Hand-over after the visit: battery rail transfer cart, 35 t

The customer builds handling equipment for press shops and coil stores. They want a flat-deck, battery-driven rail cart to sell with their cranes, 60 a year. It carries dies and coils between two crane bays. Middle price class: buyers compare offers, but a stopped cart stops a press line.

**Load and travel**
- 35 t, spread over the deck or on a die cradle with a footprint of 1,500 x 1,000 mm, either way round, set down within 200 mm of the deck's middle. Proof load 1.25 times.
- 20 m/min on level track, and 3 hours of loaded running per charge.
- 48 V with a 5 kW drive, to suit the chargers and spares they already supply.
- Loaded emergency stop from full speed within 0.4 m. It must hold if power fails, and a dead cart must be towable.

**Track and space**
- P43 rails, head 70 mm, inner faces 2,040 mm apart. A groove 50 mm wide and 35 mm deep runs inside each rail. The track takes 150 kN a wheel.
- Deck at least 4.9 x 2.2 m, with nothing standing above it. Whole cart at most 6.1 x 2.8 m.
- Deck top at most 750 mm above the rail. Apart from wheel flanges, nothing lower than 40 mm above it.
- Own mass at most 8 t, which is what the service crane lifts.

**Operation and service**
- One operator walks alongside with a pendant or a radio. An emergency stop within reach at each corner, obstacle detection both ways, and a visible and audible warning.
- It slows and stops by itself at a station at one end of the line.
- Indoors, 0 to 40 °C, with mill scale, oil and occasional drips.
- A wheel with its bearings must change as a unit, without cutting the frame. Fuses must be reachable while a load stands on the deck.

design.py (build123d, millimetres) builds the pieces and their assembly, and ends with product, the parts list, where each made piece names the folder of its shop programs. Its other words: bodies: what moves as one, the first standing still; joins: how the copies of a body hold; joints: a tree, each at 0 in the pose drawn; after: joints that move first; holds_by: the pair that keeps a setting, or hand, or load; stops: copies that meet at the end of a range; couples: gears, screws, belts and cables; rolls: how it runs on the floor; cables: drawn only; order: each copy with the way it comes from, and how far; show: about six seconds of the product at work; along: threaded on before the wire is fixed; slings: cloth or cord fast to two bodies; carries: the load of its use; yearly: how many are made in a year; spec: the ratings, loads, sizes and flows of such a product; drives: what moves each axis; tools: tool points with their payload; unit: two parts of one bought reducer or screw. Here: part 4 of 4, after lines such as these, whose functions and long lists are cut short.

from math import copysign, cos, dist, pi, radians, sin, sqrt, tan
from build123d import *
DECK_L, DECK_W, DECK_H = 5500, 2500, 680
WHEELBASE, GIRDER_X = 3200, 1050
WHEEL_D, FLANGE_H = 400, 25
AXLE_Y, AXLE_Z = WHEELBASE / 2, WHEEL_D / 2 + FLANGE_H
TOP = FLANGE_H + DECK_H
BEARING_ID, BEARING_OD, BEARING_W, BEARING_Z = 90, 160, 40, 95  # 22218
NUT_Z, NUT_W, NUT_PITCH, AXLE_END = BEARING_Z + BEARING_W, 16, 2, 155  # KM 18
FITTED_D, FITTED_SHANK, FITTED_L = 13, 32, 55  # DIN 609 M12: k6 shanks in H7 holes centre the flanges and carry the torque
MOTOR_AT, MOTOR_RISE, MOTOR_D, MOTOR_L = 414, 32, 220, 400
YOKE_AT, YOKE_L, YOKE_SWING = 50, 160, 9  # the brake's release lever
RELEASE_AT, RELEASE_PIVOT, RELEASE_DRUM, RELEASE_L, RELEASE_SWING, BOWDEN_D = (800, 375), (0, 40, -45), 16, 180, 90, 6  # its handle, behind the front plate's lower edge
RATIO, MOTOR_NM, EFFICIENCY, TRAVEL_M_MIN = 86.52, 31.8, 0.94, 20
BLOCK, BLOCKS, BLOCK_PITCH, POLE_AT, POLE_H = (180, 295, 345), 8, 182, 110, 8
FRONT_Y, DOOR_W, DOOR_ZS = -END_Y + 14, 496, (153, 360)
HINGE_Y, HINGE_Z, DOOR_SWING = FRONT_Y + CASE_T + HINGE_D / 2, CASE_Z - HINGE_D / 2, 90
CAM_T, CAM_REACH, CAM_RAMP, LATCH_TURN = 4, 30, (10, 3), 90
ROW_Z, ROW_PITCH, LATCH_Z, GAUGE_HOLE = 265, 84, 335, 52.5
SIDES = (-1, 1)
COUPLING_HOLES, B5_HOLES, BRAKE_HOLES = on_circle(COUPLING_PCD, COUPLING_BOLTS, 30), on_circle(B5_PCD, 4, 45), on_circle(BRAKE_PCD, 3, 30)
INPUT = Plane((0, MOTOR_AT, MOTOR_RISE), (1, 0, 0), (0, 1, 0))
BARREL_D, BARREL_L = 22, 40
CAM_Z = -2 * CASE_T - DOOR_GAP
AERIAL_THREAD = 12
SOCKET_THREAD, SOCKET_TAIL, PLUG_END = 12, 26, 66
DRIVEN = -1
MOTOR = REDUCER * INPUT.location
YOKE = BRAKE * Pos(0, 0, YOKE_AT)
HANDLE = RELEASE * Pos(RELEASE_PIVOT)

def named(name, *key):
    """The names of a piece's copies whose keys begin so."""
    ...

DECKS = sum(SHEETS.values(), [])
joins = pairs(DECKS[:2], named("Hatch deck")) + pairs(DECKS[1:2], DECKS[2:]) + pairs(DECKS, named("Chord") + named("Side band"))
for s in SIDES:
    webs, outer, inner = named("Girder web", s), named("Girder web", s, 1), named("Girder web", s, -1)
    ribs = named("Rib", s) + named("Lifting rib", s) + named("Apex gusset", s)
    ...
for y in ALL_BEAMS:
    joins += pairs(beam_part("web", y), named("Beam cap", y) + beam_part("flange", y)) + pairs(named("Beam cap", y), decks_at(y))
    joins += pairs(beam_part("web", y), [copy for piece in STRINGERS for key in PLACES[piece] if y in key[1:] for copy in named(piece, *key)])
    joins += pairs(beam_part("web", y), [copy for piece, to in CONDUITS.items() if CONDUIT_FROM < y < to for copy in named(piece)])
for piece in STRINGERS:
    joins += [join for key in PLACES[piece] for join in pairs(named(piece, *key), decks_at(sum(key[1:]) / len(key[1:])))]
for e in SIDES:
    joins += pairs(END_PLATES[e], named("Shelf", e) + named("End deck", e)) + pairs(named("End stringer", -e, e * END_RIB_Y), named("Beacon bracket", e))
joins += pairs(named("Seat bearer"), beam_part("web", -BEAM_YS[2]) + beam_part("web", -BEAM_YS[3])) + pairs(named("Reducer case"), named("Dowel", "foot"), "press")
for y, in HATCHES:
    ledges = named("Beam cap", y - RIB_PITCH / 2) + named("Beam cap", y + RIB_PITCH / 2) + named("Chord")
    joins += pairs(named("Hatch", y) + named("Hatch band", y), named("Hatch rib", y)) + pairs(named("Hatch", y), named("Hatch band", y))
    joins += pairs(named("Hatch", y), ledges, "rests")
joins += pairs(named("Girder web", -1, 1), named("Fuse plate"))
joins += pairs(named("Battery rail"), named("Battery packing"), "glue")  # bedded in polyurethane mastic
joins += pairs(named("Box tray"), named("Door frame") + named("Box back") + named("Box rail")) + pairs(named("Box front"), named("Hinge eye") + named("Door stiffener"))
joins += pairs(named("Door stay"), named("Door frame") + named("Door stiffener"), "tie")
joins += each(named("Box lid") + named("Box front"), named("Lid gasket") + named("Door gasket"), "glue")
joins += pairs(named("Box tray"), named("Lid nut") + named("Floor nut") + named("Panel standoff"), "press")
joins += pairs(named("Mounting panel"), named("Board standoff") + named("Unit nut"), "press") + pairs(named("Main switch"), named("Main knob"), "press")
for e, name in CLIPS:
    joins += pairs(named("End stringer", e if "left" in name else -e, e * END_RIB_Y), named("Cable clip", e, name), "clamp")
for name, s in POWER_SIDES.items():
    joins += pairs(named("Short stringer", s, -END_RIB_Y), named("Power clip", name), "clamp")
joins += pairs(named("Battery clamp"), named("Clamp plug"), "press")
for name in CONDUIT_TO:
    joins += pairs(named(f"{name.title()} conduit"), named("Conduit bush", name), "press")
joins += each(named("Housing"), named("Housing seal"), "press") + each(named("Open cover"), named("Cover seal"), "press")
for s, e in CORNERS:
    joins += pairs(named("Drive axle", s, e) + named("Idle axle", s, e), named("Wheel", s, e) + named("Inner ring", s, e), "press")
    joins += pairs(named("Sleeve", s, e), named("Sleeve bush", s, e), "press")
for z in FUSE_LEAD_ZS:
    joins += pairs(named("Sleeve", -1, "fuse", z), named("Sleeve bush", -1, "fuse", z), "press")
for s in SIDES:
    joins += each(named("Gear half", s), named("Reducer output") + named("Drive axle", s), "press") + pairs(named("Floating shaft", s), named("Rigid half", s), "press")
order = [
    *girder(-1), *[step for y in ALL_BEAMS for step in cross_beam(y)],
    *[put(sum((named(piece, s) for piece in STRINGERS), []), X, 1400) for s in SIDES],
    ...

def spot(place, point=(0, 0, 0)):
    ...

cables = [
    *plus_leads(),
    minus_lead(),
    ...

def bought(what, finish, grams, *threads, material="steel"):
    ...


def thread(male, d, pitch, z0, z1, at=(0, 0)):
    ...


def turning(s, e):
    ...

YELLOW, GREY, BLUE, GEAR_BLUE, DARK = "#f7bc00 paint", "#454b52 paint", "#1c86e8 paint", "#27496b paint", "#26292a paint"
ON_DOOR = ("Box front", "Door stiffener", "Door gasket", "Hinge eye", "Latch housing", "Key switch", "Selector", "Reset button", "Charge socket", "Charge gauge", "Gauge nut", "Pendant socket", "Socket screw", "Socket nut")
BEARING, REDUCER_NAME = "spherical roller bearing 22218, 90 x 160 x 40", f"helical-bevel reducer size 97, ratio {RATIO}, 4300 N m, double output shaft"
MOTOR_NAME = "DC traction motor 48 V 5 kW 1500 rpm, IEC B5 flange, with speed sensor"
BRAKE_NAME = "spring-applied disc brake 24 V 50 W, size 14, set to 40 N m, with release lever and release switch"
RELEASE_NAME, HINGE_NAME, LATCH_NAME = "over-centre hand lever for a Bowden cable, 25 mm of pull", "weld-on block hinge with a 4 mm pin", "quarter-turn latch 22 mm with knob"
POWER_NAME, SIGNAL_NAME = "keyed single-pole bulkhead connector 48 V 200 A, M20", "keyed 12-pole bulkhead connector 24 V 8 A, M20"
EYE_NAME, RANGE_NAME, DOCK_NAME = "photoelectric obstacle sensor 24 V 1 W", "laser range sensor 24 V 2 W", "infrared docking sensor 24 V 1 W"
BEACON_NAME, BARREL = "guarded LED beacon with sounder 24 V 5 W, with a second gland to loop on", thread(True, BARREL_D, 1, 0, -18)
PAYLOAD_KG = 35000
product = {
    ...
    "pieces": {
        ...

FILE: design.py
        "Pole cover washer": bought("large washer ISO 7093 M6", "zinc steel", 3),
        "Wheel key": bought("parallel key DIN 6885 A 28 x 16 x 110", "steel", 365),
        "Shaft key": bought("parallel key DIN 6885 A 20 x 12 x 125", "steel", 228),
        "Coupling bolt": bought(f"fitted bolt DIN 609 M12 x {FITTED_L}, 8.8", "blackened steel", 68, thread(True, 12, 1.75, -FITTED_SHANK, -FITTED_L)),
        "Inner ring": bought(BEARING, "steel", 1900),
        "Outer ring": bought(BEARING, "steel", 1500),
        "Housing seal": bought("shaft seal DIN 3760 110 x 130 x 12", "black rubber", 70, material="rubber NBR"),
        "Cover seal": bought("shaft seal DIN 3760 80 x 100 x 10", "black rubber", 45, material="rubber NBR"),
        "Lock nut": bought("bearing nut DIN 981 KM 18, M90 x 2", "steel", 560, thread(False, BEARING_ID, NUT_PITCH, 0, NUT_W)),
        "Tab washer": bought("tab washer DIN 5406 MB 18", "steel", 60),
        "Grease nipple": bought("grease nipple DIN 71412 M8 x 1", "brass", 5, thread(True, 8, 1, 0, -6), material="brass"),
        "Reducer case": bought(REDUCER_NAME, GEAR_BLUE, 122000, *[{"male": False, "d": 12, "pitch": 1.75, "from": list(spot(INPUT.location, (x, y, 0))), "to": list(spot(INPUT.location, (x, y, -20)))} for x, y in B5_HOLES], material="cast iron"),
        "Reducer output": bought(REDUCER_NAME, "steel", 44000),
        "Reducer input": bought(REDUCER_NAME, "steel", 5000),
        "Motor stator": bought(MOTOR_NAME, GEAR_BLUE, 42000, *[thread(False, 8, 1.25, MOTOR_L, MOTOR_L - 18, at) for at in BRAKE_HOLES]),
        "Motor rotor": bought(MOTOR_NAME, "steel", 20000),
        "Brake body": bought(BRAKE_NAME, "blackened steel", 6500),
        "Brake disc": bought(BRAKE_NAME, "steel", 700),
        "Brake lever": bought(BRAKE_NAME, "zinc steel", 250),
        "Release base": bought(RELEASE_NAME, "zinc steel", 650),
        "Release handle": bought(RELEASE_NAME, "#e0201c paint", 250),
        "Gear half": bought("crowned-tooth gear coupling half, bore 70, 5000 N m, 4 mm of end float", "blackened steel", 10500),
        "Rigid half": bought("rigid flanged coupling half, bore 70, 5000 N m", "blackened steel", 8500),
        "Battery link": bought("insulated flexible battery connector 35 mm2, M8 eyes", "black rubber", 110, material="copper"),
        "Battery": bought("sealed lead-acid traction battery 6 V 330 Ah", "dark grey plastic", 47000, *[thread(False, 8, 1.25, BLOCK[2] + POLE_H, BLOCK[2] + POLE_H - 18, (0, s * POLE_AT)) for s in SIDES], material="ABS"),
        "Side fuse": bought("bolted fuse 175 A 58 V in a covered holder with two glands", "black plastic", 350, material="PA6"),
        "Cable clip": bought("knock-on spring edge clip with cable tie, for 12 mm plate", "blackened steel", 8),
        "Power clip": bought("knock-on spring edge clip with 12 mm cable clamp, for 12 mm plate", "blackened steel", 12),
        "Aerial": bought("stub aerial 433 MHz, M12 bulkhead", "black plastic", 25, thread(True, 12, 1, 0, -AERIAL_THREAD), material="brass"),
        "Aerial nut": bought("panel nut M12 x 1", "chrome", 3, thread(False, 12, 1, 0, 4), material="brass"),
        "Battery lug": bought("crimped cable lug 35 mm2, M8", "tin", 18, material="copper"),
        "Clamp plug": bought("ribbed plug for 50 x 30 x 3 tube", "black plastic", 5, material="HDPE"),
        "Conduit bush": bought("push-in edge bush for 1 1/2 inch pipe", "black plastic", 4, material="PA6"),
        "Sleeve bush": bought("push-in edge bush for 3/4 inch pipe", "black plastic", 2, material="PA6"),
        "Stop button": bought("emergency stop button 22 mm, twist release, two break contacts 24 V 3 A", "#e0201c plastic", 55, BARREL, material="PA6"),
        "Button nut": bought("panel nut M22 x 1", "chrome", 6, thread(False, BARREL_D, 1, 0, 4), material="brass"),
        "Photo eye": bought(EYE_NAME, "light grey plastic", 110, material="ABS"),
        "Eye optics": bought(EYE_NAME, "black plastic", 15, material="PC"),
        "Range sensor": bought(RANGE_NAME, "#1c86e8 plastic", 220, material="ABS"),
        "Range optics": bought(RANGE_NAME, "#2a0606 plastic", 30, material="PC"),
        "Docking sensor": bought(DOCK_NAME, "white plastic", 100, material="ABS"),
        "Docking optics": bought(DOCK_NAME, "black plastic", 15, material="PC"),
        "Pilot lamp": bought("LED pilot lamp 16 mm 24 V 0.5 W", "#d86a10 plastic", 10, thread(True, 16, 1, 0, -20), material="PC"),
        "Flashing lamp": bought("flat LED flashing lamp 24 V 2 W, lens 60 mm, barrel 22 mm", "#d86a10 plastic", 45, BARREL, material="PC"),
        "Pilot nut": bought("panel nut M16 x 1", "chrome", 3, thread(False, 16, 1, 0, 5), material="brass"),
        "Beacon base": bought(BEACON_NAME, "light grey paint", 650, material="aluminium"),
        "Beacon lens": bought(BEACON_NAME, "#c01018 plastic", 150, material="PC"),
        "Distributor": bought("8-port M12 distributor 24 V 4 A, with plugs", "black plastic", 380, material="PA6"),
        "Controller": bought("reversing PWM motor controller 48 V 300 A, with precharge, ramps, speed input and drivers for contactor and brake", "aluminium", 3200, material="aluminium"),
        "Contactor": bought("DC line contactor 48 V 200 A, coil 24 V 12 W, with mirror contact", "black plastic", 650, material="PBT"),
        "Fuse holder": bought("shrouded three-way fuse block 58 V, with fuses of 150 A, 60 A and 10 A", "black plastic", 180, material="PBT"),
        "Converter": bought("DC-DC converter 48 V to 24 V 10 A, with input fuse", "aluminium", 500, material="aluminium"),
        "Receiver": bought("radio remote receiver 24 V 3 W, with two stop relays", "#e8a010 plastic", 400, material="ABS"),
        "Safety relay": bought("two-channel safety relay 24 V 3 W, category 4, three contacts of 6 A, on its rail", "#e8c810 plastic", 280, material="PC"),

        "Main switch": bought("battery main switch 48 V 250 A, with shrouded studs", "black plastic", 350, material="PBT"),
        "Main knob": bought("fluted knob 44 mm for an 8 mm square spindle", "#e0201c plastic", 20, material="PA6"),
        "Latch housing": bought(LATCH_NAME, "black paint", 20, thread(True, BARREL_D, 1, 0, CAM_Z + 0.1), material="zinc"),
        "Latch knob": bought(LATCH_NAME, "black paint", 60, thread(False, 6, 1, CAM_Z - CAM_T + 0.1, CAM_Z - CAM_T + 15), material="zinc"),
        "Latch cam": bought("ramped cam for an 8 mm square spindle, reach 30", "zinc steel", 23),
        "Hinge block": bought(HINGE_NAME, GREY, 70),
        "Hinge eye": bought(HINGE_NAME, GREY, 13),
        "Door stay": bought("lanyard of braided nylon cord 3 x 235, 1.8 kN, with two crimped loops", "black fabric", 3, material="nylon cord"),
        "Key switch": bought("key switch 22 mm 48 V 5 A", "chrome", 70, BARREL, material="brass"),
        "Selector": bought("selector switch 22 mm 24 V 3 A, two positions, four poles", "chrome", 55, BARREL, material="brass"),
        "Reset button": bought("push button 22 mm 24 V 3 A", "chrome", 45, BARREL, material="brass"),
        "Charge socket": bought("keyed single-pole charging socket 48 V 100 A, with two contacts that the plug opens", "black plastic", 50, BARREL, material="PA6"),
        "Charge gauge": bought("battery charge gauge 52 mm 48 V", "black plastic", 90, thread(True, 52, 1.5, 0, -45), material="ABS"),
        "Gauge nut": bought("gauge ring nut M52 x 1.5", "black plastic", 10, thread(False, 52, 1.5, 0, 8), material="PA6"),
        "Pendant socket": bought("heavy-duty 16-pole connector 24 V 10 A, with lever and bridged cover", "aluminium", 160, material="aluminium"),
        "Power socket": bought(POWER_NAME, "#d86a10 plastic", 45, thread(True, 20, 1.5, 0, -SOCKET_THREAD), material="copper"),
        "Power plug": bought(POWER_NAME, "#d86a10 plastic", 55, material="copper"),
        "Signal socket": bought(SIGNAL_NAME, "chrome", 45, thread(True, 20, 1.5, 0, -SOCKET_THREAD), material="brass"),
        "Signal plug": bought(SIGNAL_NAME, "chrome", 70, material="brass"),
        "Bulkhead nut": bought("lock nut M20 x 1.5", "black plastic", 3, thread(False, 20, 1.5, 0, 5), material="PA6"),
    },
    "bodies": {
        "frame": named("Chord"),
        "drive axle": turning(-1, DRIVEN) + turning(1, DRIVEN) + sum((named(piece) for piece in ("Reducer output", "Floating shaft", "Gear half", "Rigid half", "Shaft key", "Coupling bolt", "Coupling nut")), []),
        "left idler": turning(-1, -DRIVEN),
        "right idler": turning(1, -DRIVEN),
        "rotor": named("Motor rotor") + named("Reducer input") + named("Brake disc"),
        "door": sum((named(piece) for piece in ON_DOOR), named("Stop button", "box") + named("Button nut", "box")),
        "latch": named("Latch knob") + named("Latch cam") + named("Cam screw"),
        "release handle": named("Release handle"),
        "brake lever": named("Brake lever"),
    },
    "joins": joins,
    "joints": [
        {"name": "drive axle", "type": "hinge", "on": "frame", "moves": "drive axle", "at": [0, DRIVEN * AXLE_Y, AXLE_Z], "axis": [1, 0, 0]},
        *[{"name": body, "type": "hinge", "on": "frame", "moves": body, "at": [s * GIRDER_X, -DRIVEN * AXLE_Y, AXLE_Z], "axis": [1, 0, 0]} for s, body in zip(SIDES, ("left idler", "right idler"))],
        {"name": "rotor", "type": "hinge", "on": "frame", "moves": "rotor", "at": list(MOTOR.position), "axis": [0, 1, 0]},
        {"name": "door", "type": "hinge", "on": "frame", "moves": "door", "at": [0, HINGE_Y, HINGE_Z], "axis": [1, 0, 0], "range": [0, DOOR_SWING],
         "after": {"latch": LATCH_TURN}, "holds_by": ["Latch cam-1", "Door frame-1"]},
        {"name": "latch", "type": "hinge", "on": "door", "moves": "latch", "at": [0, FRONT_Y, LATCH_Z], "axis": [0, -1, 0], "range": [0, LATCH_TURN], "holds_by": ["Latch cam-1", "Door frame-1"]},
        {"name": "release handle", "type": "hinge", "on": "frame", "moves": "release handle", "at": list(HANDLE.position), "axis": [0, -1, 0], "range": [0, RELEASE_SWING],
         "holds_by": ["Release base-1", "Release handle-1"]},
        {"name": "brake lever", "type": "hinge", "on": "frame", "moves": "brake lever", "at": list(YOKE.position), "axis": [1, 0, 0], "range": [0, YOKE_SWING]},
    ],
    "slings": [[stay, "frame", "door"] for stay in named("Door stay")],
    "stops": [*[{"joint": "latch", "at": at, "between": ["Latch knob-1", "Latch housing-1"]} for at in (0, LATCH_TURN)],
              *[{"joint": "release handle", "at": at, "between": ["Release handle-1", "Release base-1"]} for at in (0, RELEASE_SWING)]],
    "couples": [{"follows": "rotor", "drive": "drive axle", "ratio": RATIO, "between": ["Reducer input-1", "Reducer output-1"], "unit": True},
                {"follows": "brake lever", "drive": "release handle", "ratio": YOKE_SWING / RELEASE_SWING, "cable": True}],
    "drives": [{"joint": "drive axle", "by": ["Motor stator-1", "Motor rotor-1"], "rated": round(MOTOR_NM * RATIO * EFFICIENCY), "peak": 4000,
                "speed": round(TRAVEL_M_MIN * 1000 / 60 / radians(WHEEL_D / 2)), "brake": True}],
    "rolls": {"along": [0, -1, 0], "driven_by": "drive axle",
              "wheels": [*[["drive axle", *named("Wheel", s, DRIVEN)] for s in SIDES], ["left idler", *named("Wheel", -1, -DRIVEN)], ["right idler", *named("Wheel", 1, -DRIVEN)]]},
    "tools": [{"on": "Middle deck-1", "at": [0, 0, TOP], "payload_kg": PAYLOAD_KG}],
    # The rated load is spread over the deck, or stands on a cradle of 1500 x 1000 at least; it is listed as one force
    "carries": [{"on": DECKS + named("Hatch deck") + named("Hatch"), "newtons": round(PAYLOAD_KG * 9.81)}],
    "cables": cables,
    "order": order,
    "show": [{"light": True, "seconds": 0.5}, {"move": {"drive axle": 270}, "seconds": 3}, {"move": {"drive axle": 0}, "seconds": 3}],
    "spec": {"size": [DECK_W, DECK_L, TOP], "grams": 7100000, "volts": 48, "watts": 5000, "run_hours": 3},
}
